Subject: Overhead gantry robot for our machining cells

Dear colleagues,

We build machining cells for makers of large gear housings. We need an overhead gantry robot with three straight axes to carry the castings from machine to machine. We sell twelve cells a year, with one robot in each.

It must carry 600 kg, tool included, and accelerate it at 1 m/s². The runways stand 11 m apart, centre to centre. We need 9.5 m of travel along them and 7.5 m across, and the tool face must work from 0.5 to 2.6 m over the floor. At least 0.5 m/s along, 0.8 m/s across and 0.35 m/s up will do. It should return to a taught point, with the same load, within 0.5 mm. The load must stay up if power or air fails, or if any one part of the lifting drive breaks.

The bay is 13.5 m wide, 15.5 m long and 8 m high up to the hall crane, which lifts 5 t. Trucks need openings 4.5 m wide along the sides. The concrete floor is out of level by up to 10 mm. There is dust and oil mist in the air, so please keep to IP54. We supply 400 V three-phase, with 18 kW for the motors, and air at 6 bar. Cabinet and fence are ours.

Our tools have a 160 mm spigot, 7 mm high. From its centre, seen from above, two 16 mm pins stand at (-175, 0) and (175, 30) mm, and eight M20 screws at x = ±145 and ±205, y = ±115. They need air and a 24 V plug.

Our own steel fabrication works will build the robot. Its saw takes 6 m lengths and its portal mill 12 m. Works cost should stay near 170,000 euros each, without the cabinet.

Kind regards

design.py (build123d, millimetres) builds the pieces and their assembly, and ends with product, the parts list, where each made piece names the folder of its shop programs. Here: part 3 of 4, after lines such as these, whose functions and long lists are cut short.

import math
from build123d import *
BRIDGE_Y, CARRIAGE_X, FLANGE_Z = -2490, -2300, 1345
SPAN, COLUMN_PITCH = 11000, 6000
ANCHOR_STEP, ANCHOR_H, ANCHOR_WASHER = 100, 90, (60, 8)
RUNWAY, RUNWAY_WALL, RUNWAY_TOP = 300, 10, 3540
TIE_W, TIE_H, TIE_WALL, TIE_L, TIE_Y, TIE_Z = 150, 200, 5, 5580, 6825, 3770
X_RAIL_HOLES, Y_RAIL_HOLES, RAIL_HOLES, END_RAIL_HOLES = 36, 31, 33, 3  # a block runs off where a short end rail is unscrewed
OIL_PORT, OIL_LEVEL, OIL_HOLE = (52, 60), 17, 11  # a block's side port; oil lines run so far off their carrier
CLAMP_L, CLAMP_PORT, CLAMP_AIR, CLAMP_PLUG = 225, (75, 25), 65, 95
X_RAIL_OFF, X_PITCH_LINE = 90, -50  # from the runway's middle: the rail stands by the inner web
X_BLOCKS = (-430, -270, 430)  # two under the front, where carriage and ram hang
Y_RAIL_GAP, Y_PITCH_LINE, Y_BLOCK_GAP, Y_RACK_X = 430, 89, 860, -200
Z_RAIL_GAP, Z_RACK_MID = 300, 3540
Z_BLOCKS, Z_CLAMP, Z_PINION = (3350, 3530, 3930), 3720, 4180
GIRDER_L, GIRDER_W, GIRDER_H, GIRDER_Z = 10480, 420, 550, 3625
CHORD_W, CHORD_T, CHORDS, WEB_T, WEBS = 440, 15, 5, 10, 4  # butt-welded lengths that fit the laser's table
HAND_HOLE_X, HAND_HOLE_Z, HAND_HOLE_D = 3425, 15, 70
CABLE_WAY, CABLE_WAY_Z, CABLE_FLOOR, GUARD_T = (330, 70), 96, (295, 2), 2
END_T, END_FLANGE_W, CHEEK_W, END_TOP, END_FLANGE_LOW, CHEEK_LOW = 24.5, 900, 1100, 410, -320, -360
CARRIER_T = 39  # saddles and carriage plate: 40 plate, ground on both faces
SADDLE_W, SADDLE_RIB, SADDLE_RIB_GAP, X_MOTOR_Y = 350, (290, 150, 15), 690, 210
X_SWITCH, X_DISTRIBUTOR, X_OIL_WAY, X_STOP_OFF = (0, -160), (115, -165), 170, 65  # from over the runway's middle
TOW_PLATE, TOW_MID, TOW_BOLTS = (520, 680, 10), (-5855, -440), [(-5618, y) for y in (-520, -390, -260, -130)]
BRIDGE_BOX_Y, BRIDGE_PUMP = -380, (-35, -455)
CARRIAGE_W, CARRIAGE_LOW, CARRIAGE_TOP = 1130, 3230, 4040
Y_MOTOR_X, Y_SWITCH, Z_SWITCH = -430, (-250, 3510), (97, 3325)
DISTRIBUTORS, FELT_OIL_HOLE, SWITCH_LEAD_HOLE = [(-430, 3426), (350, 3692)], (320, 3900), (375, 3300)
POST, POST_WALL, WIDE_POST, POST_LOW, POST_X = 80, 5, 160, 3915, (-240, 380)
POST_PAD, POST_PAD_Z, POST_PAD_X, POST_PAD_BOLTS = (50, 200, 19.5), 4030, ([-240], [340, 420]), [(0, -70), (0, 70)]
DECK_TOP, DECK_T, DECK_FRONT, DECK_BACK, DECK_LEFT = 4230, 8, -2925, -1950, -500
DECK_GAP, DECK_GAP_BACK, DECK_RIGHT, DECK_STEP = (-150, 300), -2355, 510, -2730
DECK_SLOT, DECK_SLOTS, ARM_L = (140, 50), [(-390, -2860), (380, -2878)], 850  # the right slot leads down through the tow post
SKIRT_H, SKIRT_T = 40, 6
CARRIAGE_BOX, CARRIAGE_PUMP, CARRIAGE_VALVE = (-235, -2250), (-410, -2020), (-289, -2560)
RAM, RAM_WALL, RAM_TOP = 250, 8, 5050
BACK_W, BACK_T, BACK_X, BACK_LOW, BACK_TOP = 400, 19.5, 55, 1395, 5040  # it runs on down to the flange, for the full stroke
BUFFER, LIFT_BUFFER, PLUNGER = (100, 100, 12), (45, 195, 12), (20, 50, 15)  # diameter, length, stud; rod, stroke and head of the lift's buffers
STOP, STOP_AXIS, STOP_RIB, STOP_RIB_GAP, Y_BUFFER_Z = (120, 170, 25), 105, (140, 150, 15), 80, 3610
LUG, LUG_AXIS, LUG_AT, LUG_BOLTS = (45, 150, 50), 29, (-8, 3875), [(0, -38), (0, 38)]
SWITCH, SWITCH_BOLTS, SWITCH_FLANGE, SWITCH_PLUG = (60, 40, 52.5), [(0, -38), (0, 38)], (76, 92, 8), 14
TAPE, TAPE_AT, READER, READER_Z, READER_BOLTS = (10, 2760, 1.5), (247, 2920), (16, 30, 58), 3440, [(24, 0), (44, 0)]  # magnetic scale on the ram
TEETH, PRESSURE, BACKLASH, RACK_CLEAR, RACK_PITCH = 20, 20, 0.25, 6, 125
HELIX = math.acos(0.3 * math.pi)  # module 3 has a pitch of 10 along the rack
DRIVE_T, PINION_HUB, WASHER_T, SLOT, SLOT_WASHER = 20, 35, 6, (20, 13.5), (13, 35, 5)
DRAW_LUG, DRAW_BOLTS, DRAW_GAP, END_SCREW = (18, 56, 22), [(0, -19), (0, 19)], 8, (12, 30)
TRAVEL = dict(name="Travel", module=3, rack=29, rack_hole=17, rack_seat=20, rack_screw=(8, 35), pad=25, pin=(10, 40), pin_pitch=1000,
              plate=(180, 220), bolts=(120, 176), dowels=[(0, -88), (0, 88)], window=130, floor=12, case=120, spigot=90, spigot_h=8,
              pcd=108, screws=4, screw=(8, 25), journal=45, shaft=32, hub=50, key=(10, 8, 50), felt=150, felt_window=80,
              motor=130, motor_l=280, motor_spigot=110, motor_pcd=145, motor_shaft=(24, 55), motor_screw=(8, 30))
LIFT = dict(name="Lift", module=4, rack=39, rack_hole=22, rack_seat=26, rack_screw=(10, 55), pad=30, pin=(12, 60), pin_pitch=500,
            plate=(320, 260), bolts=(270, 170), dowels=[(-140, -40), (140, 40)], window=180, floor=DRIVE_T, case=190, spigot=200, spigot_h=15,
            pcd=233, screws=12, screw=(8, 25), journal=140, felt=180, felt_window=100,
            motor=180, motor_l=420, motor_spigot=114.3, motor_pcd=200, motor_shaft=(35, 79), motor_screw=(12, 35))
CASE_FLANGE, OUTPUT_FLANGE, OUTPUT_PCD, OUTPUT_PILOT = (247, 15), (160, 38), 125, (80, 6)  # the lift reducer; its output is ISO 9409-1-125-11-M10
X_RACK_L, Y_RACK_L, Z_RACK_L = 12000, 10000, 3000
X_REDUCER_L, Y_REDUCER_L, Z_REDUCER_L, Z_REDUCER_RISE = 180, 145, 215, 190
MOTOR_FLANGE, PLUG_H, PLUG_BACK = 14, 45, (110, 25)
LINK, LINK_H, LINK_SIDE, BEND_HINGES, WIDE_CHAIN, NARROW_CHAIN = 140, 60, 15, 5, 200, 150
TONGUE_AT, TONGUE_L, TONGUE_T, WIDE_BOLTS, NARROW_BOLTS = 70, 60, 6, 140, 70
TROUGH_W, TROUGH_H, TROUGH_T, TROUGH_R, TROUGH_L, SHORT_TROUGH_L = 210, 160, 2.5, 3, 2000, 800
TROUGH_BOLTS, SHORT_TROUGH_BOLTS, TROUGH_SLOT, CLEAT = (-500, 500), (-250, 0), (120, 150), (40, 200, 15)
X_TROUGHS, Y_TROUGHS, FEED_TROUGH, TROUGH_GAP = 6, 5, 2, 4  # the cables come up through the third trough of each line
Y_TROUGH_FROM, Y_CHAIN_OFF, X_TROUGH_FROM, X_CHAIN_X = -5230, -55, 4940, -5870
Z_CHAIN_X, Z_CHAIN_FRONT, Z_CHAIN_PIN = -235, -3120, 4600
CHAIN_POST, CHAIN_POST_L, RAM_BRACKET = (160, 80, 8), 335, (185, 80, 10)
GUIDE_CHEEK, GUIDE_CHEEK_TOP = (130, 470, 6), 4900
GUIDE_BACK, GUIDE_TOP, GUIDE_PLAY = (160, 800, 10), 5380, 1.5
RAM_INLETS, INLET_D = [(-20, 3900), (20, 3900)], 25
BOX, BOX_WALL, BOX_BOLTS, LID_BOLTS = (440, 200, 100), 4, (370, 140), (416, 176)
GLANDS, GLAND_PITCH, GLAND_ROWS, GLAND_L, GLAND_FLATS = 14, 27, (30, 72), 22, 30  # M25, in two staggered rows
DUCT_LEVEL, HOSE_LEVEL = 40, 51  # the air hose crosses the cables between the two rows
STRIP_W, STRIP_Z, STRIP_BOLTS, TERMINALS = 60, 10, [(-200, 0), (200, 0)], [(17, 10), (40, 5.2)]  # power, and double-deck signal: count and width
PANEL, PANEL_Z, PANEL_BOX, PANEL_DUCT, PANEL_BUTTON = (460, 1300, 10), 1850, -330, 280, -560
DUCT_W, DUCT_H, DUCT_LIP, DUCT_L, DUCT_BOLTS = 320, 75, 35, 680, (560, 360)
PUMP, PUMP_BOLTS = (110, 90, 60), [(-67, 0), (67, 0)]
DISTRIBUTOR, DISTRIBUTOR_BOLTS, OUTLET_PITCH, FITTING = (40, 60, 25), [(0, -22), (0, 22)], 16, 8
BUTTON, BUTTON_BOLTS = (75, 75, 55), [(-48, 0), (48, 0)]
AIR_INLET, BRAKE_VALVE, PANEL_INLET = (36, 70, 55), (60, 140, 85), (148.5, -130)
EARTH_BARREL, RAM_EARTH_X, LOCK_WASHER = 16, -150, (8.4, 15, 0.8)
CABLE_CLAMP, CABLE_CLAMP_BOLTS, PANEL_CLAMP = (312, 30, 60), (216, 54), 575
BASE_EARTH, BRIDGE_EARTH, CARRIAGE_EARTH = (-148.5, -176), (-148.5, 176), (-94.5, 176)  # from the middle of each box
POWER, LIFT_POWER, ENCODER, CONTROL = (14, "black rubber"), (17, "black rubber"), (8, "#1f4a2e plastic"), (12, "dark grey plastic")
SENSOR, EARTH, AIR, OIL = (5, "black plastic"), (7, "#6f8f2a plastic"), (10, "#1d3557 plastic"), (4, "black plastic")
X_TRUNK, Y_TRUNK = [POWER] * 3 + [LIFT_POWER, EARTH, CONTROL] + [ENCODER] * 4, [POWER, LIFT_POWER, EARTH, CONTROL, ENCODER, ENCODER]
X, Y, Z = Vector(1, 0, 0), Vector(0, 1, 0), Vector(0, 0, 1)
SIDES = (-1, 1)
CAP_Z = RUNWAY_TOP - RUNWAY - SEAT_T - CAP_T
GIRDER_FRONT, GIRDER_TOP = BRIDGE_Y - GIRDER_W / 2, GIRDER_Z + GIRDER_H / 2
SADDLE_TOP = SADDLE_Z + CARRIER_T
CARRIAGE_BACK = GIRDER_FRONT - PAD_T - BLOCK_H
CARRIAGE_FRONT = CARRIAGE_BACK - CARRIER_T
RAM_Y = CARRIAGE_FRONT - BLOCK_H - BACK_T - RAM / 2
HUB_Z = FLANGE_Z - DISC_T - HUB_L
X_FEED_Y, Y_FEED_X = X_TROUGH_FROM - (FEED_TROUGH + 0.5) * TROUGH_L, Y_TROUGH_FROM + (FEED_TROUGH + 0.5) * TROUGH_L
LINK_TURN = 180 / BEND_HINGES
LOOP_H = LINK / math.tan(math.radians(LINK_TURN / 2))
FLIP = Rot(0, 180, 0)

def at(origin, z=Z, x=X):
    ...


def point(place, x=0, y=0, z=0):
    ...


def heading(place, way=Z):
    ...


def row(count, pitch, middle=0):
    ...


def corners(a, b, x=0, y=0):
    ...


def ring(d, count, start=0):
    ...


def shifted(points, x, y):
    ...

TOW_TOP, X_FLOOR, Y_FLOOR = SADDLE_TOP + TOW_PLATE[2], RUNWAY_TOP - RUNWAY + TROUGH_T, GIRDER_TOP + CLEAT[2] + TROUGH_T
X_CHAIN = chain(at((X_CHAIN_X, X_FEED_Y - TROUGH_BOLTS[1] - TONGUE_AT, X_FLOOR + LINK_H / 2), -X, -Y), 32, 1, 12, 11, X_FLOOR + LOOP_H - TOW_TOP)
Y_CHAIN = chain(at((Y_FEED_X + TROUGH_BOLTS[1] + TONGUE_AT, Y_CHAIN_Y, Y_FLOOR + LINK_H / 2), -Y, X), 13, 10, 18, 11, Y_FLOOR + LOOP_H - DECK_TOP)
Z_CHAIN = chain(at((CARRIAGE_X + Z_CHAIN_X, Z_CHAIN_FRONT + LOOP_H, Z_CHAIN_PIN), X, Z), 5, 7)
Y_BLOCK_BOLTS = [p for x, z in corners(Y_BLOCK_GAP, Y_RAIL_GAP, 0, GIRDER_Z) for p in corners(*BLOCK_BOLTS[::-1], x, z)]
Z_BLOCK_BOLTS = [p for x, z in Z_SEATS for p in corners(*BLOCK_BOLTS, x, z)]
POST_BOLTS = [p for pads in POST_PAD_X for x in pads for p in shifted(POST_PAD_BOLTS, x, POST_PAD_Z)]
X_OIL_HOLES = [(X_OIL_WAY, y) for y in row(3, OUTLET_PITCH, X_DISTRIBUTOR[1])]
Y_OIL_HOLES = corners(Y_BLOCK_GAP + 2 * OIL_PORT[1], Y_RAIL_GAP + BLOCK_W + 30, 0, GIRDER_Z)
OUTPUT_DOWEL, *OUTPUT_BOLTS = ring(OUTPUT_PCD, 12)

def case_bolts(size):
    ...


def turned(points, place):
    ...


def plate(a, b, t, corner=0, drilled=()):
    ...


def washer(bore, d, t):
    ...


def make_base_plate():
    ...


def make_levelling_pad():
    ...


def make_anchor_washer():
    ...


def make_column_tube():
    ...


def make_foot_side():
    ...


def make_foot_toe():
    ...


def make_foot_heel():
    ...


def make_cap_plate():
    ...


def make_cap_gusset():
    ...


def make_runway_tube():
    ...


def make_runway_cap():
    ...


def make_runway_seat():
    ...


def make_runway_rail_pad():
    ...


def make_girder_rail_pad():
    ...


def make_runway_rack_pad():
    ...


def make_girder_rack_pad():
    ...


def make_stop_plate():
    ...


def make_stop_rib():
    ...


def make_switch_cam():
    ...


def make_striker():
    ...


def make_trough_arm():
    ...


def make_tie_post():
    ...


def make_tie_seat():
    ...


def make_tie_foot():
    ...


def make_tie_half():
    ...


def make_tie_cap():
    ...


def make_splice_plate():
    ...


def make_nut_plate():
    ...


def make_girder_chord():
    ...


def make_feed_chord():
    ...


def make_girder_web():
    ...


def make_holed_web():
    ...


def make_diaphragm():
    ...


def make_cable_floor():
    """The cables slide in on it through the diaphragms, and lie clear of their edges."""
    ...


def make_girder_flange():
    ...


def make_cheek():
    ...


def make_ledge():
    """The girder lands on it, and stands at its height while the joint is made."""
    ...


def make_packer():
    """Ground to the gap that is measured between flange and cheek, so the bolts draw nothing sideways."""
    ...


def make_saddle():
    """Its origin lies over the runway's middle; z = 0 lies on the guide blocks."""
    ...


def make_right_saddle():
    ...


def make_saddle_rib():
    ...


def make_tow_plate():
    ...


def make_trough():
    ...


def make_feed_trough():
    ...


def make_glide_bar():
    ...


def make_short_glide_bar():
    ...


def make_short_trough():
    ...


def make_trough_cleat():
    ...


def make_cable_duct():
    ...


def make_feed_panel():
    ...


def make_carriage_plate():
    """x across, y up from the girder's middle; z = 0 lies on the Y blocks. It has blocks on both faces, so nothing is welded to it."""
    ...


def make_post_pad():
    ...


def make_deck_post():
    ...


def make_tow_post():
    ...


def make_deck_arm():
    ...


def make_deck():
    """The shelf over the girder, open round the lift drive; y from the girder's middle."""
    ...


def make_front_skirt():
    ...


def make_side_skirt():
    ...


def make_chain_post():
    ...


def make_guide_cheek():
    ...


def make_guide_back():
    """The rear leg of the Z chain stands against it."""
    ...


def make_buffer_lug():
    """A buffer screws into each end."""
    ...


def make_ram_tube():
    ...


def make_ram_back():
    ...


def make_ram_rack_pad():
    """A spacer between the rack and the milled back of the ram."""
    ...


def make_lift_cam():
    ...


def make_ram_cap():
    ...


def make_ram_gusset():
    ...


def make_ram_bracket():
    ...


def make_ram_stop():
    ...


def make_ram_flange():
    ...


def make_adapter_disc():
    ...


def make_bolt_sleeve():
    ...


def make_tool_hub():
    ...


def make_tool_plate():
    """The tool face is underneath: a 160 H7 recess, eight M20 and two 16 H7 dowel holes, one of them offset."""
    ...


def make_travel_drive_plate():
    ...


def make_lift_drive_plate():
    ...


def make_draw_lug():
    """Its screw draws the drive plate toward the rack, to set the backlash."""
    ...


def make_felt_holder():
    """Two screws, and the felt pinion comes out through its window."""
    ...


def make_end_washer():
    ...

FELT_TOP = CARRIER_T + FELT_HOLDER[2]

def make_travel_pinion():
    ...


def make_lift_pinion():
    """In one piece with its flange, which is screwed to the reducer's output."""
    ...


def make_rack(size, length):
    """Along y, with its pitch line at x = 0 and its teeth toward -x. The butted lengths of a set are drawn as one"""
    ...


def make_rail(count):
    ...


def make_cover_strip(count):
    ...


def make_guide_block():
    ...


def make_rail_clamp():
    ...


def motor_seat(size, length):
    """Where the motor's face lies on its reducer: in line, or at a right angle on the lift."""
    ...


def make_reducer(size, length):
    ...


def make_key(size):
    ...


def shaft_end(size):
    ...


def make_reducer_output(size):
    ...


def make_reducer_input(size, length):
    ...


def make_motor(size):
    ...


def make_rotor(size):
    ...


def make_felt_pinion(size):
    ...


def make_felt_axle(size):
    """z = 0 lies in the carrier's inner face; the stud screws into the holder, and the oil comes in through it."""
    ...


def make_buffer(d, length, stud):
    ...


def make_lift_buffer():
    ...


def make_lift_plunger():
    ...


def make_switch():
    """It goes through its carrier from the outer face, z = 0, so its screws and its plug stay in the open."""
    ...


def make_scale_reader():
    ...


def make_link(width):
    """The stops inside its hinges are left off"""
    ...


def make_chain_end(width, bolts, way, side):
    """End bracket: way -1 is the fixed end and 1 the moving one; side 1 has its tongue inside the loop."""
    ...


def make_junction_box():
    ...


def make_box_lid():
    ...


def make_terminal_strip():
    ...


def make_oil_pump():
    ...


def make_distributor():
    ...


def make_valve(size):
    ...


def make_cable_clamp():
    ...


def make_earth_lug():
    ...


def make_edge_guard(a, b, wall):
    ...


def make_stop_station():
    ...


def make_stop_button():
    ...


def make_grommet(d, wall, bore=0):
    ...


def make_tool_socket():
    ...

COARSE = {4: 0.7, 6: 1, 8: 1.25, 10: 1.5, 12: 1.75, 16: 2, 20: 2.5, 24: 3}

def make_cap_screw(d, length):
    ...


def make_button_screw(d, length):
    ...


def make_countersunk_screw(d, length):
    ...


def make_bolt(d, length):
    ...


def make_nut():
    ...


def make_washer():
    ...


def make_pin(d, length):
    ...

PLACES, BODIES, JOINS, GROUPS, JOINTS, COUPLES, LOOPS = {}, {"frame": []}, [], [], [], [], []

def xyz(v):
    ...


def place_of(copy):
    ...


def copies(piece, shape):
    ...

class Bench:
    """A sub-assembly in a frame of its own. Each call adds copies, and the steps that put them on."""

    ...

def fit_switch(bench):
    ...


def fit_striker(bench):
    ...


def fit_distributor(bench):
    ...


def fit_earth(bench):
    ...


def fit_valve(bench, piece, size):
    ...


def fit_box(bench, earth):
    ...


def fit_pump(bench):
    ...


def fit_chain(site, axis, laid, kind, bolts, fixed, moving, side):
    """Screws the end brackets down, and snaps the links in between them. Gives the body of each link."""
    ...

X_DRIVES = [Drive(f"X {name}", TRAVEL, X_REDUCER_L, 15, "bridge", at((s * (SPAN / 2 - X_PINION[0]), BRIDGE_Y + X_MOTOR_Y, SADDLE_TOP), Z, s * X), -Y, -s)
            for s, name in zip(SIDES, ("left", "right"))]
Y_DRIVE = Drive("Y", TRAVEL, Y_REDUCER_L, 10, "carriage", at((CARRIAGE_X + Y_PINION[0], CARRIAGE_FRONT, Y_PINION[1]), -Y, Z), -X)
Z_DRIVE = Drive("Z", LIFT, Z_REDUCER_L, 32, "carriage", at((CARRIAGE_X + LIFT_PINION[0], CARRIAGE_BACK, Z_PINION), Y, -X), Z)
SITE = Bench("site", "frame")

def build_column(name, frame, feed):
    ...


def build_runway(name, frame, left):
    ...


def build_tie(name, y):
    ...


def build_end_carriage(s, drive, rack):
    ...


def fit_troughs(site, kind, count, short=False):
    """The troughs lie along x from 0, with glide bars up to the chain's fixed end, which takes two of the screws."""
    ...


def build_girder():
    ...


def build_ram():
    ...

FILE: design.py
def build_deck():
    b, under, back = Bench("deck", "carriage", Pos(CARRIAGE_X, 0)), DECK_TOP - DECK_T, CARRIAGE_FRONT - POST_PAD[2]
    deck = b.put("Deck", [Pos(0, BRIDGE_Y, under)])
    for piece, x, pads in zip(("Deck post", "Tow post"), POST_X, POST_PAD_X):
        post = b.put(piece, [Pos(x, back - POST / 2, POST_LOW)], -Z, weld=deck)
        b.put("Deck arm", [at((x, back, under - POST / 2), Y)], -Z, weld=deck + post)
        b.put("Post pad", [at((u, back, POST_PAD_Z), Y) for u in pads], Y, weld=post)
    b.put("Front skirt", [Pos((DECK_LEFT + DECK_GAP[0]) / 2, DECK_FRONT + SKIRT_T / 2, under - SKIRT_H) * Rot(0, 0, 90)], -Y, weld=deck)
    b.put("Side skirt", [Pos(DECK_LEFT + SKIRT_T / 2, (DECK_FRONT + DECK_BACK + SKIRT_T) / 2, under - SKIRT_H)], -X, weld=deck)
    leg = b.within(Pos(Z_CHAIN_X, Z_CHAIN_FRONT + LOOP_H))
    post, behind = leg.put("Chain post", [Pos(0, -(LINK_H + CHAIN_POST[1]) / 2, DECK_TOP)], weld=deck), LINK_H / 2 + GUIDE_PLAY
    y, z = behind + GUIDE_BACK[2] - GUIDE_CHEEK[0] / 2, GUIDE_CHEEK_TOP - GUIDE_CHEEK[1] / 2
    cheeks = [leg.put("Guide cheek", [at((s * CHAIN_POST[0] / 2, y, z), s * X, Y)], s * X, weld=post)[0] for s in SIDES]
    leg.put("Guide back", [at((0, behind, GUIDE_TOP - GUIDE_BACK[1] / 2), Y)], Y, weld=cheeks)
    b.put("Deck edge guard", [Pos(x, y, under) for x, y in DECK_SLOTS], travel=20)
    return b

def build_carriage(y_rack):
    b = Bench("carriage", "carriage", Pos(CARRIAGE_X, 0))
    front, behind = b.within(at((0, CARRIAGE_FRONT, 0), -Y)), b.within(at((0, CARRIAGE_BACK, 0), Y, -X))
    carrier = b.put("Carriage plate", [at((0, CARRIAGE_BACK, GIRDER_Z), -Y)])
    front.put("Dowel 16x50", [Pos(*LUG_AT, -25)], travel=30, press=carrier)
    front.put("Buffer lug", [Pos(*LUG_AT)])
    behind.screws(16, 60, turned(shifted(LUG_BOLTS, *LUG_AT), FLIP), 0)
    for way in (Y, -Y):
        end = front.within(at(Vector(*LUG_AT, LUG_AXIS) + LUG[1] / 2 * way, way))
        end.step([end.lay("Lift buffer"), end.lay("Lift plunger")], travel=30)
    for s in SIDES:
        fit_striker(b.within(at((s * CARRIAGE_W / 2, GIRDER_FRONT - STOP_AXIS, Y_BUFFER_Z), s * X, s * Z)))
    Y_DRIVE.fit_lug(b)
    Z_DRIVE.fit_lug(b)
    b.mount(build_deck(), 500 * Z)
    behind.screws(12, 55, turned(POST_BOLTS, FLIP), 0)
    for spot in DISTRIBUTORS:
        fit_distributor(front.within(Pos(*spot)))
    switches = [fit_switch(front.within(Pos(*Y_SWITCH) * Rot(0, 0, 90))), fit_switch(behind.within(Pos(-Z_SWITCH[0], Z_SWITCH[1])))]
    ram, z_rack = build_ram()
    Y_DRIVE.fit_felt(b, y_rack)
    Z_DRIVE.fit_felt(b, z_rack)
    b.mount(ram, 280 * Vector(0, -1, math.tan(HELIX)))
    behind.screws(12, 55, turned(Z_BLOCK_BOLTS, FLIP), 0)
    reader = front.within(Pos(TAPE_AT[0], READER_Z))
    reader.put("Scale reader", way=X)
    reader.screws(6, 16, READER_BOLTS, 6)
    site = SITE.within(b.frame, "carriage")
    site.mount(b, 940 * Vector(math.tan(HELIX), -1, 0))
    site.within(at((0, CARRIAGE_FRONT, 0), -Y)).screws(12, 55, Y_BLOCK_BOLTS, 0)
    return z_rack, switches


for s, hand in zip(SIDES, ("left", "right")):
    for y, where in zip(row(3, COLUMN_PITCH), ("near", "middle", "far")):
        build_column(f"{where} {hand} column", Pos(s * SPAN / 2, y) * Rot(0, 0, 90 + 90 * s), (s, y) == (-1, 0))
RUNWAYS = [build_runway(f"{hand} runway", Pos(s * SPAN / 2, 0, RUNWAY_TOP) * Rot(0, 0, 90 + 90 * s), s < 0) for s, hand in zip(SIDES, ("left", "right"))]
build_tie("near tie", -TIE_Y)
build_tie("far tie", TIE_Y)
fit_troughs(SITE.within(Pos(X_CHAIN_X, X_TROUGH_FROM, X_FLOOR - TROUGH_T) * Rot(0, 0, -90)), "Runway", X_TROUGHS)
X_SWITCHES = [build_end_carriage(s, drive, rack) for s, drive, (rack, _) in zip(SIDES, X_DRIVES, RUNWAYS)]
Y_RACK, Y_BUFFERS = build_girder()
Z_RACK, CARRIAGE_SWITCHES = build_carriage(Y_RACK)
for drive, rack in zip(X_DRIVES + [Y_DRIVE], [RUNWAYS[0][0], RUNWAYS[1][0], Y_RACK]):
    drive.fit(SITE, rack, Vector(-0.2, -math.tan(HELIX), 1) * (TRAVEL["rack"] + 2), 200 * Z)
Z_DRIVE.fit(SITE, Z_RACK, -9 * X, 85 * Z, 400 * Y)

FEED = SITE.within(place_of("Feed panel-1") * Pos(0, 0, PANEL[2]))
BASE_BOX_AT = fit_box(FEED.within(Pos(0, PANEL_BOX)), BASE_EARTH)
AIR_INLET_AT = fit_valve(FEED.within(Pos(*PANEL_INLET)), "Air inlet", AIR_INLET)
FEED.step([FEED.lay("Stop station", Pos(0, PANEL_BUTTON)), FEED.lay("Stop button", Pos(0, PANEL_BUTTON, BUTTON[2]))])
FEED.screws(6, 12, [(x, PANEL_BUTTON) for x, _ in BUTTON_BOLTS], 4)
ON_SADDLE = SITE.within(Pos(0, BRIDGE_Y, SADDLE_TOP), "bridge")
ON_SADDLE.put("Tow plate", [Pos(*TOW_MID)])
ON_SADDLE.screws(12, 30, TOW_BOLTS, TOW_PLATE[2])
BRIDGE_BOX_AT = fit_box(ON_SADDLE.within(Pos(X_CHAIN_X, BRIDGE_BOX_Y, TOW_PLATE[2])), BRIDGE_EARTH)
BRIDGE_PUMP_AT = fit_pump(ON_SADDLE.within(Pos(-SPAN / 2, 0) * Pos(*BRIDGE_PUMP) * Rot(0, 0, 90)))
ON_DECK = SITE.within(Pos(CARRIAGE_X, 0, DECK_TOP), "carriage")
CARRIAGE_BOX_AT = fit_box(ON_DECK.within(Pos(*CARRIAGE_BOX)), CARRIAGE_EARTH)
BRAKE_VALVE_AT = fit_valve(ON_DECK.within(Pos(*CARRIAGE_VALVE)), "Brake valve", BRAKE_VALVE)
RAM_EARTH_AT = fit_earth(SITE.within(at(point(Z_CHAIN[-1][1], TONGUE_AT, LINK_H / 2 + RAM_BRACKET[2], RAM_EARTH_X - Z_CHAIN_X), Y, -X), "ram"))
CARRIAGE_PUMP_AT = fit_pump(ON_DECK.within(Pos(*CARRIAGE_PUMP)))
X_LINKS = fit_chain(SITE, "X", X_CHAIN, "Wide", WIDE_BOLTS, "frame", "bridge", -1)
Y_LINKS = fit_chain(SITE, "Y", Y_CHAIN, "Wide", WIDE_BOLTS, "bridge", "carriage", -1)
Z_LINKS = fit_chain(SITE, "Z", Z_CHAIN, "Narrow", NARROW_BOLTS, "carriage", "ram", 1)
FEED.put("Cable clamp", [Pos(0, PANEL_CLAMP)])
FEED.screws(6, 12, corners(*CABLE_CLAMP_BOLTS, 0, PANEL_CLAMP), 4)
FEED.put("Cable duct", [Pos(0, PANEL_DUCT) * Rot(0, 0, 90)])
FEED.screws(8, 10, corners(*DUCT_BOLTS[::-1], 0, PANEL_DUCT), TROUGH_T)


# ---- Cable ways: base box, column duct, X chain, bridge box, inside of the girder, Y chain, carriage box, Z chain, inside of the ram
def route(body, radius, *points):
    """Straight runs from point to point, with each corner rounded."""
    points = [Vector(p) for p in points]
    ways = [(b - a).normalized() for a, b in zip(points, points[1:])]
    laid = [(points[0], ways[0])]
    for corner, before, after in zip(points[1:], ways, ways[1:]):
        back = max(radius * math.tan(math.radians(before.get_angle(after)) / 2), 3)
        laid += [(corner - before * back, before), (corner + after * back, after)]
    return [[body, xyz(p), xyz(way)] for p, way in laid + [(points[-1], ways[-1])]]


def in_chain(bodies, laid, lane):
    return [[body, xyz(point(place, LINK / 2, 0, lane)), xyz(heading(place, X))] for body, (_, place) in zip(bodies, laid)]


def gland(box, k, side, reach=200):
    """From terminal k straight out through its gland."""
    return [point(box, row(GLANDS, GLAND_PITCH)[k], side * y, GLAND_ROWS[k % 2]) for y in (STRIP_W / 2, reach)]


def plug(drive, k, reach=130):
    """Straight into a motor's power (0) or encoder (1) socket."""
    return [point(drive.motor, drive.size["motor"] / 2 + PLUG_H + x, 0, drive.size["motor_l"] - PLUG_BACK[k]) for x in (reach, 0)]


def switch_plug(switch, reach):
    """Into a switch's plug, from so far off the carrier."""
    return [point(place_of(switch), 0, 0, z) for z in (reach, SWITCH_FLANGE[2] + SWITCH_PLUG)]


def oil_inlet(k, reach):
    return [point(PLACES["Oil distributor"][k], 0, 0, z) for z in (reach, DISTRIBUTOR[2] + FITTING)]


def on_saddle(s, x, y, z=OIL_LEVEL):
    """x from the runway's middle into the bay, z over the saddle."""
    return Vector(s * (SPAN / 2 - x), BRIDGE_Y + y, SADDLE_TOP + z)


def on_carriage(x, z, off=OIL_LEVEL):
    """So far off the front of the carriage plate."""
    return Vector(CARRIAGE_X + x, CARRIAGE_FRONT - off, z)


def on_deck(x, y, z):
    return Vector(CARRIAGE_X + x, y, DECK_TOP + z)


def nipple(drive, reach):
    """Into a felt pinion's stud, from so far off the carrier."""
    return [point(drive.felt, 0, 0, z) for z in (CARRIER_T + reach, FELT_TOP + 8)]


def lanes(kinds, gap):
    """The middles of cables that lie side by side."""
    widths = [d + gap for d, _ in kinds]
    return [sum(widths[:k]) + (width - sum(widths)) / 2 for k, width in enumerate(widths)]


CABLES = []
OUTLET, BEYOND = DISTRIBUTOR[0] / 2 + FITTING, -CARRIER_T - OIL_LEVEL  # the level of the blocks' ports on a carrier's far side


def cable(kind, *parts):
    CABLES.append({"d": kind[0], "finish": kind[1], "through": [p for part in parts for p in part]})


def earth(body, box, stud):
    x, side = stud[0], math.copysign(1, stud[1])
    y = stud[1] - side * EARTH_BARREL
    cable(EARTH, route(body, 22, point(box, x, side * STRIP_W / 2, GLAND_ROWS[1]), point(box, x, y, GLAND_ROWS[1]), point(box, x, y, EARTH_BARREL)))


def wire_trunk():
    """The cables run from box to box; the air hose passes the boxes by, in one length from the inlet to the brake valve."""
    rise, feed, turn = Y_FEED_X - 40, X_FEED_Y + 40, 280

    def x_chain(lane, *start):
        enter = point(X_CHAIN[0][1], -TONGUE_AT, 0, -lane)
        up = route("frame", 110, *start, (start[-1].X, start[-1].Y, PANEL_Z + 700), (enter.X, start[-1].Y, CAP_Z - 400),
                   (enter.X, feed, CAP_Z - 100), (enter.X, feed, enter.Z), enter)
        return up + in_chain(X_LINKS, X_CHAIN, -lane), [point(X_CHAIN[-1][1], u, 0, -lane) for u in (TONGUE_AT, 140)]

    def y_chain(lane, *start):
        enter, leave = point(Y_CHAIN[0][1], -TONGUE_AT, 0, -lane), point(Y_CHAIN[-1][1], TONGUE_AT, 0, -lane)
        along = route("bridge", 90, *start, (rise, enter.Y, start[-1].Z), (rise, enter.Y, enter.Z), enter)
        return along + in_chain(Y_LINKS, Y_CHAIN, -lane), [leave, Vector(CARRIAGE_X + turn + lane, leave.Y, leave.Z)]

    (*x_lanes, x_air), (y_air, *y_lanes) = lanes(X_TRUNK + [AIR], 2.5), lanes([AIR] + Y_TRUNK, 5)
    for k, (kind, lane) in enumerate(zip(X_TRUNK, x_lanes), 2):
        laid, leave = x_chain(lane, *gland(BASE_BOX_AT, k, 1, 140), point(BASE_BOX_AT, row(GLANDS, GLAND_PITCH)[k], 250, DUCT_LEVEL))
        cable(kind, laid, route("bridge", 110, *leave, *gland(BRIDGE_BOX_AT, k, -1, 160)[::-1]))
    for k, (kind, lane) in enumerate(zip(Y_TRUNK, y_lanes)):
        laid, leave = y_chain(lane, *gland(BRIDGE_BOX_AT, 11 - k, 1, Y_CHAIN_OFF + lane - BRIDGE_BOX_Y))
        end = gland(CARRIAGE_BOX_AT, 13 - k, 1, 240 + lane)[::-1]
        cable(kind, laid, route("carriage", 60, *leave, (leave[1].X, end[0].Y, end[0].Z), *end))
    first, leave = x_chain(x_air, point(AIR_INLET_AT, 0, AIR_INLET[1] / 2, DUCT_LEVEL))
    beside = [point(BRIDGE_BOX_AT, BOX[0] / 2 + 30, y, HOSE_LEVEL) for y in (-160, 0, Y_CHAIN_OFF + y_air - BRIDGE_BOX_Y)]
    second, deck = y_chain(y_air, *beside[1:])
    port = point(BRAKE_VALVE_AT, BRAKE_VALVE[0] / 2, 40, HOSE_LEVEL)
    past = [on_deck(x, y, HOSE_LEVEL) for x, y in ((turn + y_air, -2335), (45, -2335), (-5, -2388), (-170, -2388), (-170, port.Y))]
    cable(AIR, first, route("bridge", 40, *leave, *beside[:2])[:-1], second, route("carriage", 40, *deck, *past, port))
    cable(SENSOR, route("frame", 20, *gland(BASE_BOX_AT, 6, -1, PANEL_BOX - PANEL_BUTTON - BUTTON[1] / 2)))
    for body, box, stud in (("frame", BASE_BOX_AT, BASE_EARTH), ("bridge", BRIDGE_BOX_AT, BRIDGE_EARTH), ("carriage", CARRIAGE_BOX_AT, CARRIAGE_EARTH)):
        earth(body, box, stud)


def wire_bridge():
    def out(k, y):
        return gland(BRIDGE_BOX_AT, k, 1, y - BRIDGE_BOX_Y)

    left, right = X_DRIVES
    for k, kind in enumerate((POWER, ENCODER)):
        start, end = out(4 + k, 20 + 20 * k), plug(right, k, 60 + 30 * k)
        cable(kind, route("bridge", 55, *start, (end[0].X, start[1].Y, start[1].Z), (end[0].X, end[0].Y, start[1].Z), *end))
        start, end = out(2 + k, X_MOTOR_Y), plug(left, k, 60 + 30 * k)
        cable(kind, route("bridge", 45, *start, (end[0].X, end[0].Y, start[1].Z), *end))
    for k, switch, y in zip((13, 12), X_SWITCHES, (X_SWITCH[1], -135)):
        start = out(k, y)
        cable(SENSOR, route("bridge", 16, *start, (place_of(switch).position.X - 60, start[1].Y, start[1].Z), *switch_plug(switch, start[1].Z - SADDLE_TOP)))
    start, end = gland(BRIDGE_BOX_AT, 13, -1, 170), point(BRIDGE_PUMP_AT, -PUMP[0] / 2, 30, 45)
    cable(SENSOR, route("bridge", 16, *start, start[1] + 100 * X, (end.X, start[1].Y, end.Z), end))


def oil_bridge():
    """One pump feeds a distributor on each saddle, and that its three blocks and its felt pinion."""
    (x, y), over = X_DISTRIBUTOR, 55
    for k, (s, drive) in enumerate(zip(SIDES, X_DRIVES)):
        start, lane = point(BRIDGE_PUMP_AT, -20 * s, PUMP[1] / 2, 40), -100 - 10 * k
        way = [(lane, -260, 40), (lane, -225 + 10 * k, over), (x - 55 * k, -225 + 10 * k, over)] + [(x - 55, -150, over)] * k
        cable(OIL, route("bridge", 14, start, (on_saddle(-1, lane, 0).X, start.Y, start.Z), *[on_saddle(-1, *q) for q in way],
                         *[on_saddle(s, x + 60, -150, over)] * k, *oil_inlet(k, over)))
        for (u, v), block in zip(X_OIL_HOLES, (1, 0, 2)):
            port = X_BLOCKS[block] + OIL_PORT[1]
            way = [(x + OUTLET, v), (u, v), (u, v, BEYOND - 15 * (block == 0)), (u, port, BEYOND), (X_RAIL_OFF + OIL_PORT[0], port, BEYOND)]
            cable(OIL, route("bridge", 12, *[on_saddle(s, *q) for q in way]))
        felt, beside = X_MOTOR_Y - TRAVEL["felt"], x - OUTLET - 18
        way = [(x - OUTLET, y + OUTLET_PITCH), (beside, y + OUTLET_PITCH), (beside, felt), (beside, felt, 45)]
        cable(OIL, route("bridge", 12, *[on_saddle(s, *q) for q in way], *nipple(drive, 45)))


def oil_carriage():
    """Each distributor feeds the three Z blocks and two Y blocks of its side, and one felt pinion."""
    (left_x, left_z), (right_x, right_z) = DISTRIBUTORS
    (_, left_slot), (_, right_slot), over = *DECK_SLOTS, 52
    start = point(CARRIAGE_PUMP_AT, -PUMP[0] / 2, 0, 25)
    cable(OIL, route("carriage", 14, start, start - 20 * X, (start.X - 20, left_slot + 200, start.Z), on_deck(-445, left_slot, 25), on_deck(-445, left_slot, -130),
                     on_carriage(-552, 3990, over), on_carriage(-552, left_z, over), *oil_inlet(2, over)))
    start = point(CARRIAGE_PUMP_AT, PUMP[0] / 2, 30, 7)
    cable(OIL, route("carriage", 14, start, on_deck(400, start.Y, 7), on_deck(400, right_slot + 8, 7), on_carriage(400, right_z, over), *oil_inlet(3, over)))
    for s, (x, z), rail, risers in zip(SIDES, DISTRIBUTORS, row(2, Z_RAIL_GAP, BACK_X), ((-175, -175, -187), (305, 290, 290))):
        outlets, port = row(3, OUTLET_PITCH, z), s * (Y_BLOCK_GAP / 2 + OIL_PORT[1])
        for outlet, block, riser in zip(outlets, Z_BLOCKS, risers):
            way = dict.fromkeys([(x - s * OUTLET, outlet), (riser, outlet), (riser, block + OIL_PORT[1]), (rail + s * OIL_PORT[0], block + OIL_PORT[1])])
            cable(OIL, route("carriage", 12, *[on_carriage(*q) for q in way]))
        for outlet, side, riser, hole in zip(outlets, SIDES, (port, -552 if s < 0 else port), [q for q in Y_OIL_HOLES if q[0] == port]):
            way = dict.fromkeys([(x + s * OUTLET, outlet), (riser, outlet), (riser, hole[1]), hole, (*hole, BEYOND),
                                 (port, GIRDER_Z + side * (Y_RAIL_GAP / 2 + OIL_PORT[0]), BEYOND)])
            cable(OIL, route("carriage", 12, *[on_carriage(*q) for q in way]))
    top = left_z + OUTLET_PITCH
    way = [(left_x - OUTLET, top), (-490, top), (-490, 3570), (-310, 3570), (-310, 3620, 45)]
    cable(OIL, route("carriage", 12, *[on_carriage(*q) for q in way], *nipple(Y_DRIVE, 45)))
    top, (x, z), behind = right_z + OUTLET_PITCH, FELT_OIL_HOLE, -CARRIER_T - 45
    way = [(right_x + OUTLET, top), (420, top), (420, 3760), (x, 3760), (x, z), (x, z, behind), (x, Z_PINION - LIFT["felt"], behind)]
    cable(OIL, route("carriage", 12, *[on_carriage(*q) for q in way], *nipple(Z_DRIVE, 45)))


def wire_carriage():
    def spot(x, y, z):
        return Vector(CARRIAGE_X + x, y, z)

    def out(k, y):
        return gland(CARRIAGE_BOX_AT, k, -1, CARRIAGE_BOX[1] - y)

    def clamp(k, along, reach):
        return [point(PLACES["Rail clamp"][k], CLAMP_PORT[0] + x, along, CLAMP_PORT[1]) for x in (reach, 0)]

    def down_post(y, x, v):
        """Over the deck behind the lift drive, under the trunk, and into the tow post."""
        return [on_deck(0, y, 7), on_deck(70, y + 90, 7), on_deck(x, y + 90, 7), on_deck(x, DECK_STEP, 7), on_deck(x, DECK_SLOTS[1][1] + v, 25)]

    slot, behind = DECK_SLOTS[0][1], DECK_GAP_BACK - 85
    for k, (travel, lift) in enumerate(((POWER, LIFT_POWER), (ENCODER, ENCODER))):
        start, end = out(k, slot), plug(Y_DRIVE, k, 110 + 30 * k)
        cable(travel, route("carriage", 45, *start, (start[1].X, slot, end[0].Z), *end))
        start, end = out(13 - 2 * k, behind), plug(Z_DRIVE, k, 160 + 30 * k)
        cable(lift, route("carriage", 55, *start, start[1] + 160 * Z, (end[0].X, end[0].Y, start[1].Z + 160), *end))
    start = out(2, slot)
    cable(SENSOR, route("carriage", 20, *start, start[1] - 200 * Z, start[1] - (0, 30, 300), start[1] - (0, 30, 410), on_carriage(-225, 3760, 70), on_carriage(-225, 3560, 70),
                        *switch_plug(CARRIAGE_SWITCHES[0], 70)))
    start, end = out(3, slot), clamp(0, CLAMP_PLUG, 50)
    cable(SENSOR, route("carriage", 20, *start, (start[1].X, slot, end[0].Z), *end))
    start, end = point(BRAKE_VALVE_AT, -20, -BRAKE_VALVE[1] / 2, HOSE_LEVEL), clamp(0, CLAMP_AIR, 50)
    cable(AIR, route("carriage", 35, start, start - 25 * Y, spot(-343, start.Y - 70, start.Z), spot(-343, slot, start.Z), spot(-343, slot, end[0].Z), *end))
    start, way, end = point(BRAKE_VALVE_AT, BRAKE_VALVE[0] / 2, -40, 12), down_post(-2436, 325, 10), clamp(1, CLAMP_AIR, 45)
    cable(AIR, route("carriage", 30, start, on_deck(-170, start.Y, 7), on_deck(-170, way[0].Y, 7), *way, way[-1] - 400 * Z, *end))
    reader = [point(PLACES["Scale reader"][0], READER[0] / 2 + x, 0, 40) for x in (50, 0)]
    switch = [on_carriage(*SWITCH_LEAD_HOLE, -CARRIER_T - 50), *switch_plug(CARRIAGE_SWITCHES[1], 50)]
    for k, (x, end) in enumerate(zip(row(3, 15, SWITCH_LEAD_HOLE[0] - 15), (clamp(1, CLAMP_PLUG, 30), reader, switch))):
        start = out(8 + 2 * k, -2420 + 12 * k)
        way = down_post(start[1].Y, x, -15)
        cable(SENSOR, route("carriage", 16, *start, *way, (way[-1].X, way[-1].Y, end[0].Z), *end))
    cable(SENSOR, route("carriage", 20, *gland(CARRIAGE_BOX_AT, 0, 1, CARRIAGE_PUMP[1] - PUMP[1] / 2 - CARRIAGE_BOX[1])))
    for k in (4, 5):  # solenoid and pressure switch
        cable(SENSOR, route("carriage", 20, *out(k, CARRIAGE_VALVE[1] + BRAKE_VALVE[1] / 2)))
    outlet, fixed = point(BRAKE_VALVE_AT, GLAND_PITCH / 2, -40, BRAKE_VALVE[2]), Z_CHAIN[0][1]
    inside = [[spot(Z_CHAIN_X + lane, RAM_Y + y, z + 100), spot(Z_CHAIN_X + lane, RAM_Y + y, z), spot(0, RAM_Y + y, z), spot(0, RAM_Y + y, HUB_Z + 25)]
              for lane, (y, z) in zip((-0.5 * GLAND_PITCH, -1.5 * GLAND_PITCH), RAM_INLETS)]
    stud = [point(RAM_EARTH_AT, 0, y, z) for y, z in ((-90, 45), (-EARTH_BARREL, 45), (-EARTH_BARREL, EARTH_BARREL))]
    for kind, lane, start, end in ((CONTROL, -0.5 * GLAND_PITCH, out(6, fixed.position.Y), inside[0]), (EARTH, 0.5 * GLAND_PITCH, out(7, fixed.position.Y), stud),
                                   (AIR, -1.5 * GLAND_PITCH, [outlet, outlet + 50 * Z, point(fixed, -150, 0, -1.5 * GLAND_PITCH)], inside[1])):
        enter, leave = point(fixed, -TONGUE_AT, 0, lane), point(Z_CHAIN[-1][1], TONGUE_AT, 0, lane)
        cable(kind, route("carriage", 70, *start, enter), in_chain(Z_LINKS, Z_CHAIN, lane), route("ram", 4 * kind[0], leave, leave - 90 * Z, *end))


wire_trunk()
wire_bridge()
wire_carriage()
oil_bridge()
oil_carriage()


SPEEDS = {"X": 650, "Y": 1000, "Z": 400}
PATH = [(0, 0, 0), (0, 0, -1), (0, 0, -2), (0, 0, -1), (0, 1, 0), (0, 2, 1), (1, 3, 2), (2, 4, 3), (3, 5, 3), (4, 6, 3), (4, 7, 2), (4, 8, 1), (4, 9, 0)]
STAGES = [tuple(a + (b - a) * half for a, b in zip(before, now)) for before, now in zip(PATH, PATH[1:]) for half in (0, 0.5)] + PATH[-1:]
HALF_TURN = 14.4  # half way from link to link, the hinges that enter and leave the bend stand so, and the loop keeps its height


def bend(k):
    """The angle of the hinge that lies k links into the bend."""
    if k in (-0.5, BEND_HINGES - 0.5):
        return HALF_TURN
    return (0 <= k < BEND_HINGES) * ((180 - 2 * HALF_TURN) / (BEND_HINGES - 1) if k % 1 else LINK_TURN)


def rolled(bodies, laid, links, reach, start=0):
    """The hinges up to the last that the bend reaches, once it has rolled on by so many links; the rest hang free."""
    first = next(k for k, (turn, _) in enumerate(laid) if turn)
    return {bodies[k]: round(bend(k - first - links) - bend(k - first), 1) for k in range(start, first + reach + BEND_HINGES)}


def show_step(before, now):
    move = {axis: 2 * LINK * n for axis, n in zip(SPEEDS, now)}
    for k, (bodies, laid, way, start) in enumerate(((X_LINKS, X_CHAIN, -1, 0), (Y_LINKS, Y_CHAIN, 1, 0), (Z_LINKS, Z_CHAIN, 1, 1))):
        move |= rolled(bodies, laid, way * now[k], max(way * step[k] for step in PATH), start)
    return {"move": move, "seconds": round(max(2 * LINK * abs(b - a) / speed for a, b, speed in zip(before, now, SPEEDS.values())), 2), "steady": True}


# ---- Materials and bought units
WHITE, RED = "#dedfd9 paint", "#b5182a paint"
S235, S355, SHEET, GLIDE = "mild steel S235", "structural steel S355", "steel DC01", "HDPE"
STANDARDS = {"Cap screw": "ISO4762", "Button screw": "ISO7380", "Countersunk screw": "ISO10642", "Bolt": "ISO4017", "Nut": "ISO4032", "Washer": "ISO7089", "Dowel": "ISO2338"}


def made(folder, material, finish):
    return {"folder": folder, "material": material, "finish": finish}


def bought(name, grams, finish="steel", material="steel", threads=()):
    return {"bought": name, "grams": grams, "finish": finish, "material": material, "threads": list(threads)}


def threads(d, points, start, end, place=Location(), male=False, pitch=None):
    return [{"male": male, "d": d, "pitch": pitch or COARSE[d], "from": xyz(point(place, x, y, start)), "to": xyz(point(place, x, y, end))} for x, y in points]


def reducer(axis, name, size, length, *grams):
    """grams of case, output and input."""
    case = threads(size["screw"][0], case_bolts(size), 0, CASE_FLANGE[1] if size is LIFT else 22)
    case += threads(size["motor_screw"][0], ring(size["motor_pcd"], 4, 45), 0, -25, motor_seat(size, length))
    output = threads(10, OUTPUT_BOLTS, -OUTPUT_FLANGE[1], 20 - OUTPUT_FLANGE[1]) if size is LIFT else threads(END_SCREW[0], [(0, 0)], shaft_end(size), shaft_end(size) + 32)
    return {f"{axis} reducer": bought(name, grams[0], "black paint", threads=case),
            f"{axis} reducer output": bought(name, grams[1], threads=output),
            f"{axis} reducer input": bought(name, grams[2])}


def drive_parts(size, motor, motor_grams):
    kind, felt = size["name"], f"felt lubricating pinion on its axle, module {size['module']}, {TEETH} teeth"
    return {f"{kind} motor": bought(motor, 0.75 * motor_grams, "black paint", "aluminium"),
            f"{kind} rotor": bought(motor, 0.25 * motor_grams),
            f"{kind} felt pinion": bought(felt, 40, "#d8cfae plastic", "felt"),
            f"{kind} felt axle": bought(felt, 90, threads=threads(12, [(0, 0)], CARRIER_T, FELT_TOP, male=True))}


def chain_parts(kind, width, grams, sort):
    """Link and pivoting end brackets of one size of chain."""
    return {f"{kind} {part}": bought(f"energy chain {width} x {LINK_H}, pitch {LINK}, {sort}: {part}", grams, "black plastic", "PA6-GF30") for part in ("link", "fixed end", "moving end")}


if __name__ == "__main__":
    assembly = Compound(children=[
        *copies("Base plate", make_base_plate()),  # Base plate
        *copies("Levelling pad", make_levelling_pad()),  # Levelling pad
        *copies("Anchor washer", make_anchor_washer()),  # Anchor washer
        *copies("Column tube", make_column_tube()),  # Column tube
        *copies("Foot side", make_foot_side()),  # Foot side
        *copies("Foot toe", make_foot_toe()),  # Foot toe
        *copies("Foot heel", make_foot_heel()),  # Foot heel
        *copies("Cap plate", make_cap_plate()),  # Cap plate
        *copies("Cap gusset", make_cap_gusset()),  # Cap gusset
        *copies("Feed panel", make_feed_panel()),  # Feed panel
        *copies("Cable duct", make_cable_duct()),  # Cable duct
        *copies("Runway tube", make_runway_tube()),  # Runway tube
        *copies("Runway cap", make_runway_cap()),  # Runway cap
        *copies("Runway seat", make_runway_seat()),  # Runway seat
        *copies("Runway rail pad", make_runway_rail_pad()),  # Runway rail pad
        *copies("Runway rack pad", make_runway_rack_pad()),  # Runway rack pad
        *copies("Stop plate", make_stop_plate()),  # Stop plate
        *copies("Stop rib", make_stop_rib()),  # Stop rib
        *copies("Switch cam", make_switch_cam()),  # Switch cam
        *copies("Striker", make_striker()),  # Striker
        *copies("Trough arm", make_trough_arm()),  # Trough arm
        *copies("Runway trough", make_trough()),  # Runway trough
        *copies("Runway feed trough", make_feed_trough()),  # Runway feed trough
        *copies("Glide bar", make_glide_bar()),  # Glide bar
        *copies("Short glide bar", make_short_glide_bar()),  # Short glide bar
        *copies("Tie post", make_tie_post()),  # Tie post
        *copies("Tie seat", make_tie_seat()),  # Tie seat
        *copies("Tie foot", make_tie_foot()),  # Tie foot
        *copies("Tie half", make_tie_half()),  # Tie half
        *copies("Tie cap", make_tie_cap()),  # Tie cap
        *copies("Splice plate", make_splice_plate()),  # Splice plate
        *copies("Nut plate", make_nut_plate()),  # Nut plate
        *copies("Girder chord", make_girder_chord()),  # Girder chord
        *copies("Feed chord", make_feed_chord()),  # Feed chord
        *copies("Girder web", make_girder_web()),  # Girder web
        *copies("Holed web", make_holed_web()),  # Holed web
        *copies("Diaphragm", make_diaphragm()),  # Diaphragm
        *copies("Cable floor", make_cable_floor()),  # Cable floor
        *copies("Girder flange", make_girder_flange()),  # Girder flange
        *copies("Girder rail pad", make_girder_rail_pad()),  # Girder rail pad
        *copies("Girder rack pad", make_girder_rack_pad()),  # Girder rack pad
        *copies("Trough cleat", make_trough_cleat()),  # Trough cleat
        *copies("Girder trough", make_trough()),  # Girder trough
        *copies("Girder feed trough", make_feed_trough()),  # Girder feed trough
        *copies("Girder short trough", make_short_trough()),  # Girder short trough
        *copies("Cheek", make_cheek()),  # Cheek
        *copies("Ledge", make_ledge()),  # Ledge
        *copies("Packer", make_packer()),  # Packer
        *copies("Saddle", make_saddle()),  # Saddle
        *copies("Right saddle", make_right_saddle()),  # Right saddle
        *copies("Saddle rib", make_saddle_rib()),  # Saddle rib
        *copies("Tow plate", make_tow_plate()),  # Tow plate
        *copies("Carriage plate", make_carriage_plate()),  # Carriage plate
        *copies("Deck post", make_deck_post()),  # Deck post
        *copies("Tow post", make_tow_post()),  # Tow post
        *copies("Post pad", make_post_pad()),  # Post pad
        *copies("Deck arm", make_deck_arm()),  # Deck arm
        *copies("Deck", make_deck()),  # Deck
        *copies("Front skirt", make_front_skirt()),  # Front skirt
        *copies("Side skirt", make_side_skirt()),  # Side skirt
        *copies("Chain post", make_chain_post()),  # Chain post
        *copies("Guide cheek", make_guide_cheek()),  # Guide cheek
        *copies("Guide back", make_guide_back()),  # Guide back
        *copies("Buffer lug", make_buffer_lug()),  # Buffer lug
        *copies("Draw lug", make_draw_lug()),  # Draw lug
        *copies("Ram tube", make_ram_tube()),  # Ram tube

        *copies("Ram back", make_ram_back()),  # Ram back
        *copies("Ram rack pad", make_ram_rack_pad()),  # Ram rack pad
        *copies("Lift cam", make_lift_cam()),  # Lift cam
        *copies("Ram cap", make_ram_cap()),  # Ram cap
        *copies("Ram gusset", make_ram_gusset()),  # Ram gusset
        *copies("Ram bracket", make_ram_bracket()),  # Ram bracket
        *copies("Ram flange", make_ram_flange()),  # Ram flange
        *copies("Ram stop", make_ram_stop()),  # Ram stop
        *copies("Adapter disc", make_adapter_disc()),  # Adapter disc
        *copies("Bolt sleeve", make_bolt_sleeve()),  # Bolt sleeve
        *copies("Tool hub", make_tool_hub()),  # Tool hub
        *copies("Tool plate", make_tool_plate()),  # Tool plate
        *copies("Travel drive plate", make_travel_drive_plate()),  # Travel drive plate
        *copies("Lift drive plate", make_lift_drive_plate()),  # Lift drive plate
        *copies("End washer", make_end_washer()),  # End washer
        *copies("Felt holder", make_felt_holder()),  # Felt holder
        *copies("Runway rail", make_rail(X_RAIL_HOLES)),  # Runway rail
        *copies("Girder rail", make_rail(Y_RAIL_HOLES)),  # Girder rail
        *copies("End rail", make_rail(END_RAIL_HOLES)),  # End rail
        *copies("Cover strip", make_cover_strip(3 * X_RAIL_HOLES)),  # Cover strip
        *copies("End cover strip", make_cover_strip(END_RAIL_HOLES)),  # End cover strip
        *copies("Rail", make_rail(RAIL_HOLES)),  # Rail
        *copies("Guide block", make_guide_block()),  # Guide block
        *copies("Rail clamp", make_rail_clamp()),  # Rail clamp
        *copies("Travel motor", make_motor(TRAVEL)),  # Travel motor
        *copies("Travel rotor", make_rotor(TRAVEL)),  # Travel rotor
        *copies("Travel key", make_key(TRAVEL)),  # Travel key
        *copies("Travel pinion", make_travel_pinion()),  # Travel pinion
        *copies("Travel felt pinion", make_felt_pinion(TRAVEL)),  # Travel felt pinion
        *copies("Travel felt axle", make_felt_axle(TRAVEL)),  # Travel felt axle
        *copies("Lift motor", make_motor(LIFT)),  # Lift motor
        *copies("Lift rotor", make_rotor(LIFT)),  # Lift rotor
        *copies("Lift pinion", make_lift_pinion()),  # Lift pinion
        *copies("Lift felt pinion", make_felt_pinion(LIFT)),  # Lift felt pinion
        *copies("Lift felt axle", make_felt_axle(LIFT)),  # Lift felt axle
        *copies("X rack", make_rack(TRAVEL, X_RACK_L)),  # X rack
        *copies("X reducer", make_reducer(TRAVEL, X_REDUCER_L)),  # X reducer
        *copies("X reducer output", make_reducer_output(TRAVEL)),  # X reducer output
        *copies("X reducer input", make_reducer_input(TRAVEL, X_REDUCER_L)),  # X reducer input
        *copies("Y rack", make_rack(TRAVEL, Y_RACK_L)),  # Y rack
        *copies("Y reducer", make_reducer(TRAVEL, Y_REDUCER_L)),  # Y reducer
        *copies("Y reducer output", make_reducer_output(TRAVEL)),  # Y reducer output
        *copies("Y reducer input", make_reducer_input(TRAVEL, Y_REDUCER_L)),  # Y reducer input
        *copies("Z rack", make_rack(LIFT, Z_RACK_L)),  # Z rack
        *copies("Z reducer", make_reducer(LIFT, Z_REDUCER_L)),  # Z reducer
        *copies("Z reducer output", make_reducer_output(LIFT)),  # Z reducer output
        *copies("Z reducer input", make_reducer_input(LIFT, Z_REDUCER_L)),  # Z reducer input
        *copies("Buffer", make_buffer(*BUFFER)),  # Buffer
        *copies("Lift buffer", make_lift_buffer()),  # Lift buffer
        *copies("Lift plunger", make_lift_plunger()),  # Lift plunger
        *copies("Travel switch", make_switch()),  # Travel switch
        *copies("Scale tape", plate(*TAPE)),  # Scale tape
        *copies("Scale reader", make_scale_reader()),  # Scale reader
        *copies("Junction box", make_junction_box()),  # Junction box
        *copies("Box lid", make_box_lid()),  # Box lid
        *copies("Terminal strip", make_terminal_strip()),  # Terminal strip
        *copies("Oil pump", make_oil_pump()),  # Oil pump
        *copies("Oil distributor", make_distributor()),  # Oil distributor
        *copies("Stop station", make_stop_station()),  # Stop station
        *copies("Stop button", make_stop_button()),  # Stop button
        *copies("Hole plug", make_grommet(HAND_HOLE_D, WEB_T)),  # Hole plug
        *copies("Grommet", make_grommet(INLET_D, RAM_WALL, 14)),  # Grommet
        *copies("Tool socket", make_tool_socket()),  # Tool socket
        *copies("Air coupling", make_tool_socket()),  # Air coupling
        *copies("Anchor", make_pin(24, ANCHOR_H)),  # Anchor
        *copies("Nut M24", make_nut()),  # Nut M24
        *copies("Washer M20", make_washer()),  # Washer M20
        *copies("Hardened washer", washer(*SLOT_WASHER)),  # Hardened washer
        *copies("Air inlet", make_valve(AIR_INLET)),  # Air inlet
        *copies("Brake valve", make_valve(BRAKE_VALVE)),  # Brake valve
        *copies("Earth lug", make_earth_lug()),  # Earth lug
        *copies("Toothed lock washer", washer(*LOCK_WASHER)),  # Toothed lock washer
        *copies("Cable clamp", make_cable_clamp()),  # Cable clamp
        *copies("Cheek edge guard", make_edge_guard(*CABLE_WAY, END_T)),  # Cheek edge guard
        *copies("Chord edge guard", make_edge_guard(*TROUGH_SLOT, CHORD_T)),  # Chord edge guard
        *copies("Deck edge guard", make_edge_guard(*DECK_SLOT, DECK_T)),  # Deck edge guard
        *copies("Trough edge guard", make_edge_guard(*TROUGH_SLOT, TROUGH_T)),  # Trough edge guard
        *copies("Wide fixed end", make_chain_end(WIDE_CHAIN, WIDE_BOLTS, -1, -1)),  # Wide fixed end
        *copies("Wide moving end", make_chain_end(WIDE_CHAIN, WIDE_BOLTS, 1, 1)),  # Wide moving end
        *copies("Narrow fixed end", make_chain_end(NARROW_CHAIN, NARROW_BOLTS, -1, 1)),  # Narrow fixed end
        *copies("Narrow moving end", make_chain_end(NARROW_CHAIN, NARROW_BOLTS, 1, 1)),  # Narrow moving end
        *copies("Narrow link", make_link(NARROW_CHAIN)),  # Narrow link
        *copies("Wide link", make_link(WIDE_CHAIN)),  # Wide link
        *copies("Bolt M12x30", make_bolt(12, 30)),  # Bolt M12x30
        *copies("Bolt M16x40", make_bolt(16, 40)),  # Bolt M16x40
        *copies("Bolt M20x45", make_bolt(20, 45)),  # Bolt M20x45
        *copies("Bolt M20x55", make_bolt(20, 55)),  # Bolt M20x55
        *copies("Bolt M20x120", make_bolt(20, 120)),  # Bolt M20x120
        *copies("Bolt M24x100", make_bolt(24, 100)),  # Bolt M24x100
        *copies("Button screw M8x12", make_button_screw(8, 12)),  # Button screw M8x12
        *copies("Countersunk screw M4x12", make_countersunk_screw(4, 12)),  # Countersunk screw M4x12
        *copies("Cap screw M6x12", make_cap_screw(6, 12)),  # Cap screw M6x12
        *copies("Cap screw M6x16", make_cap_screw(6, 16)),  # Cap screw M6x16
        *copies("Cap screw M6x20", make_cap_screw(6, 20)),  # Cap screw M6x20
        *copies("Cap screw M6x35", make_cap_screw(6, 35)),  # Cap screw M6x35
        *copies("Cap screw M8x10", make_cap_screw(8, 10)),  # Cap screw M8x10
        *copies("Cap screw M8x12", make_cap_screw(8, 12)),  # Cap screw M8x12
        *copies("Cap screw M8x16", make_cap_screw(8, 16)),  # Cap screw M8x16
        *copies("Cap screw M8x20", make_cap_screw(8, 20)),  # Cap screw M8x20
        *copies("Cap screw M8x25", make_cap_screw(8, 25)),  # Cap screw M8x25
        *copies("Cap screw M8x30", make_cap_screw(8, 30)),  # Cap screw M8x30
        *copies("Cap screw M8x35", make_cap_screw(8, 35)),  # Cap screw M8x35
        *copies("Cap screw M10x25", make_cap_screw(10, 25)),  # Cap screw M10x25
        *copies("Cap screw M10x30", make_cap_screw(10, 30)),  # Cap screw M10x30
        *copies("Cap screw M10x40", make_cap_screw(10, 40)),  # Cap screw M10x40
        *copies("Cap screw M10x55", make_cap_screw(10, 55)),  # Cap screw M10x55
        *copies("Cap screw M12x30", make_cap_screw(12, 30)),  # Cap screw M12x30
        *copies("Cap screw M12x35", make_cap_screw(12, 35)),  # Cap screw M12x35
        *copies("Cap screw M12x50", make_cap_screw(12, 50)),  # Cap screw M12x50
        *copies("Cap screw M12x55", make_cap_screw(12, 55)),  # Cap screw M12x55
        *copies("Cap screw M16x35", make_cap_screw(16, 35)),  # Cap screw M16x35
        *copies("Cap screw M16x50", make_cap_screw(16, 50)),  # Cap screw M16x50
        *copies("Cap screw M16x60", make_cap_screw(16, 60)),  # Cap screw M16x60
        *copies("Dowel 8x20", make_pin(8, 20)),  # Dowel 8x20
        *copies("Dowel 10x24", make_pin(10, 24)),  # Dowel 10x24
        *copies("Dowel 10x40", make_pin(10, 40)),  # Dowel 10x40
        *copies("Dowel 12x24", make_pin(12, 24)),  # Dowel 12x24
        *copies("Dowel 12x40", make_pin(12, 40)),  # Dowel 12x40
        *copies("Dowel 12x60", make_pin(12, 60)),  # Dowel 12x60
        *copies("Dowel 16x50", make_pin(16, 50)),  # Dowel 16x50
    ])

    product = {
        "name": "Three-axis gantry robot, 11 m span, 600 kg",
        "yearly": 12,
        "pieces": {
            "Base plate": made("base_plate", S235, WHITE),
            "Levelling pad": made("levelling_pad", "steel C45", "blackened steel"),
            "Anchor washer": made("anchor_washer", S355, "zinc steel"),
            "Column tube": made("column_tube", S355, WHITE),
            "Foot side": made("foot_side", S235, WHITE),
            "Foot toe": made("foot_toe", S235, WHITE),
            "Foot heel": made("foot_heel", S235, WHITE),
            "Cap plate": made("cap_plate", S235, WHITE),
            "Cap gusset": made("cap_gusset", S235, WHITE),
            "Feed panel": made("feed_panel", S235, WHITE),
            "Cable duct": made("cable_duct", SHEET, WHITE),
            "Runway tube": made("runway_tube", S355, WHITE),
            "Runway cap": made("runway_cap", S235, WHITE),
            "Runway seat": made("runway_seat", S235, WHITE),
            "Runway rail pad": made("runway_rail_pad", S235, "steel"),
            "Runway rack pad": made("runway_rack_pad", S235, "steel"),
            "Stop plate": made("stop_plate", S235, WHITE),
            "Stop rib": made("stop_rib", S235, WHITE),
            "Switch cam": made("switch_cam", S235, "steel"),
            "Striker": made("striker", S235, RED),
            "Trough arm": made("trough_arm", S235, WHITE),
            "Runway trough": made("trough", SHEET, WHITE),
            "Runway feed trough": made("feed_trough", SHEET, WHITE),
            "Glide bar": made("glide_bar", GLIDE, "black plastic"),
            "Short glide bar": made("short_glide_bar", GLIDE, "black plastic"),
            "Tie post": made("tie_post", S355, WHITE),
            "Tie seat": made("tie_seat", S235, WHITE),
            "Tie foot": made("tie_foot", S235, WHITE),
            "Tie half": made("tie_half", S355, WHITE),
            "Tie cap": made("tie_cap", S235, WHITE),
            "Splice plate": made("splice_plate", S235, WHITE),
            "Nut plate": made("nut_plate", S235, "zinc steel"),
            "Girder chord": made("girder_chord", S355, RED),
            "Feed chord": made("feed_chord", S355, RED),
            "Girder web": made("girder_web", S355, RED),
            "Holed web": made("holed_web", S355, RED),
            "Diaphragm": made("diaphragm", S235, RED),
            "Cable floor": made("cable_floor", SHEET, RED),
            "Girder flange": made("girder_flange", S355, RED),
            "Girder rail pad": made("girder_rail_pad", S235, "steel"),
            "Girder rack pad": made("girder_rack_pad", S235, RED),
            "Trough cleat": made("trough_cleat", S235, RED),
            "Girder trough": made("trough", SHEET, RED),
            "Girder feed trough": made("feed_trough", SHEET, RED),
            "Girder short trough": made("short_trough", SHEET, RED),
            "Cheek": made("cheek", S355, RED),
            "Ledge": made("ledge", S355, RED),
            "Packer": made("packer", S235, RED),
            "Saddle": made("saddle", S355, RED),
            "Right saddle": made("right_saddle", S355, RED),
            "Saddle rib": made("saddle_rib", S235, RED),
            "Tow plate": made("tow_plate", S235, RED),
            "Carriage plate": made("carriage_plate", S355, RED),
            "Deck post": made("deck_post", S355, RED),
            "Tow post": made("tow_post", S355, RED),
            "Post pad": made("post_pad", S355, RED),
            "Deck arm": made("deck_arm", S355, RED),
            "Deck": made("deck", S235, RED),
            "Front skirt": made("front_skirt", S235, RED),
            "Side skirt": made("side_skirt", S235, RED),
            "Chain post": made("chain_post", S355, RED),
            "Guide cheek": made("guide_cheek", S235, RED),
            "Guide back": made("guide_back", S235, "black paint"),
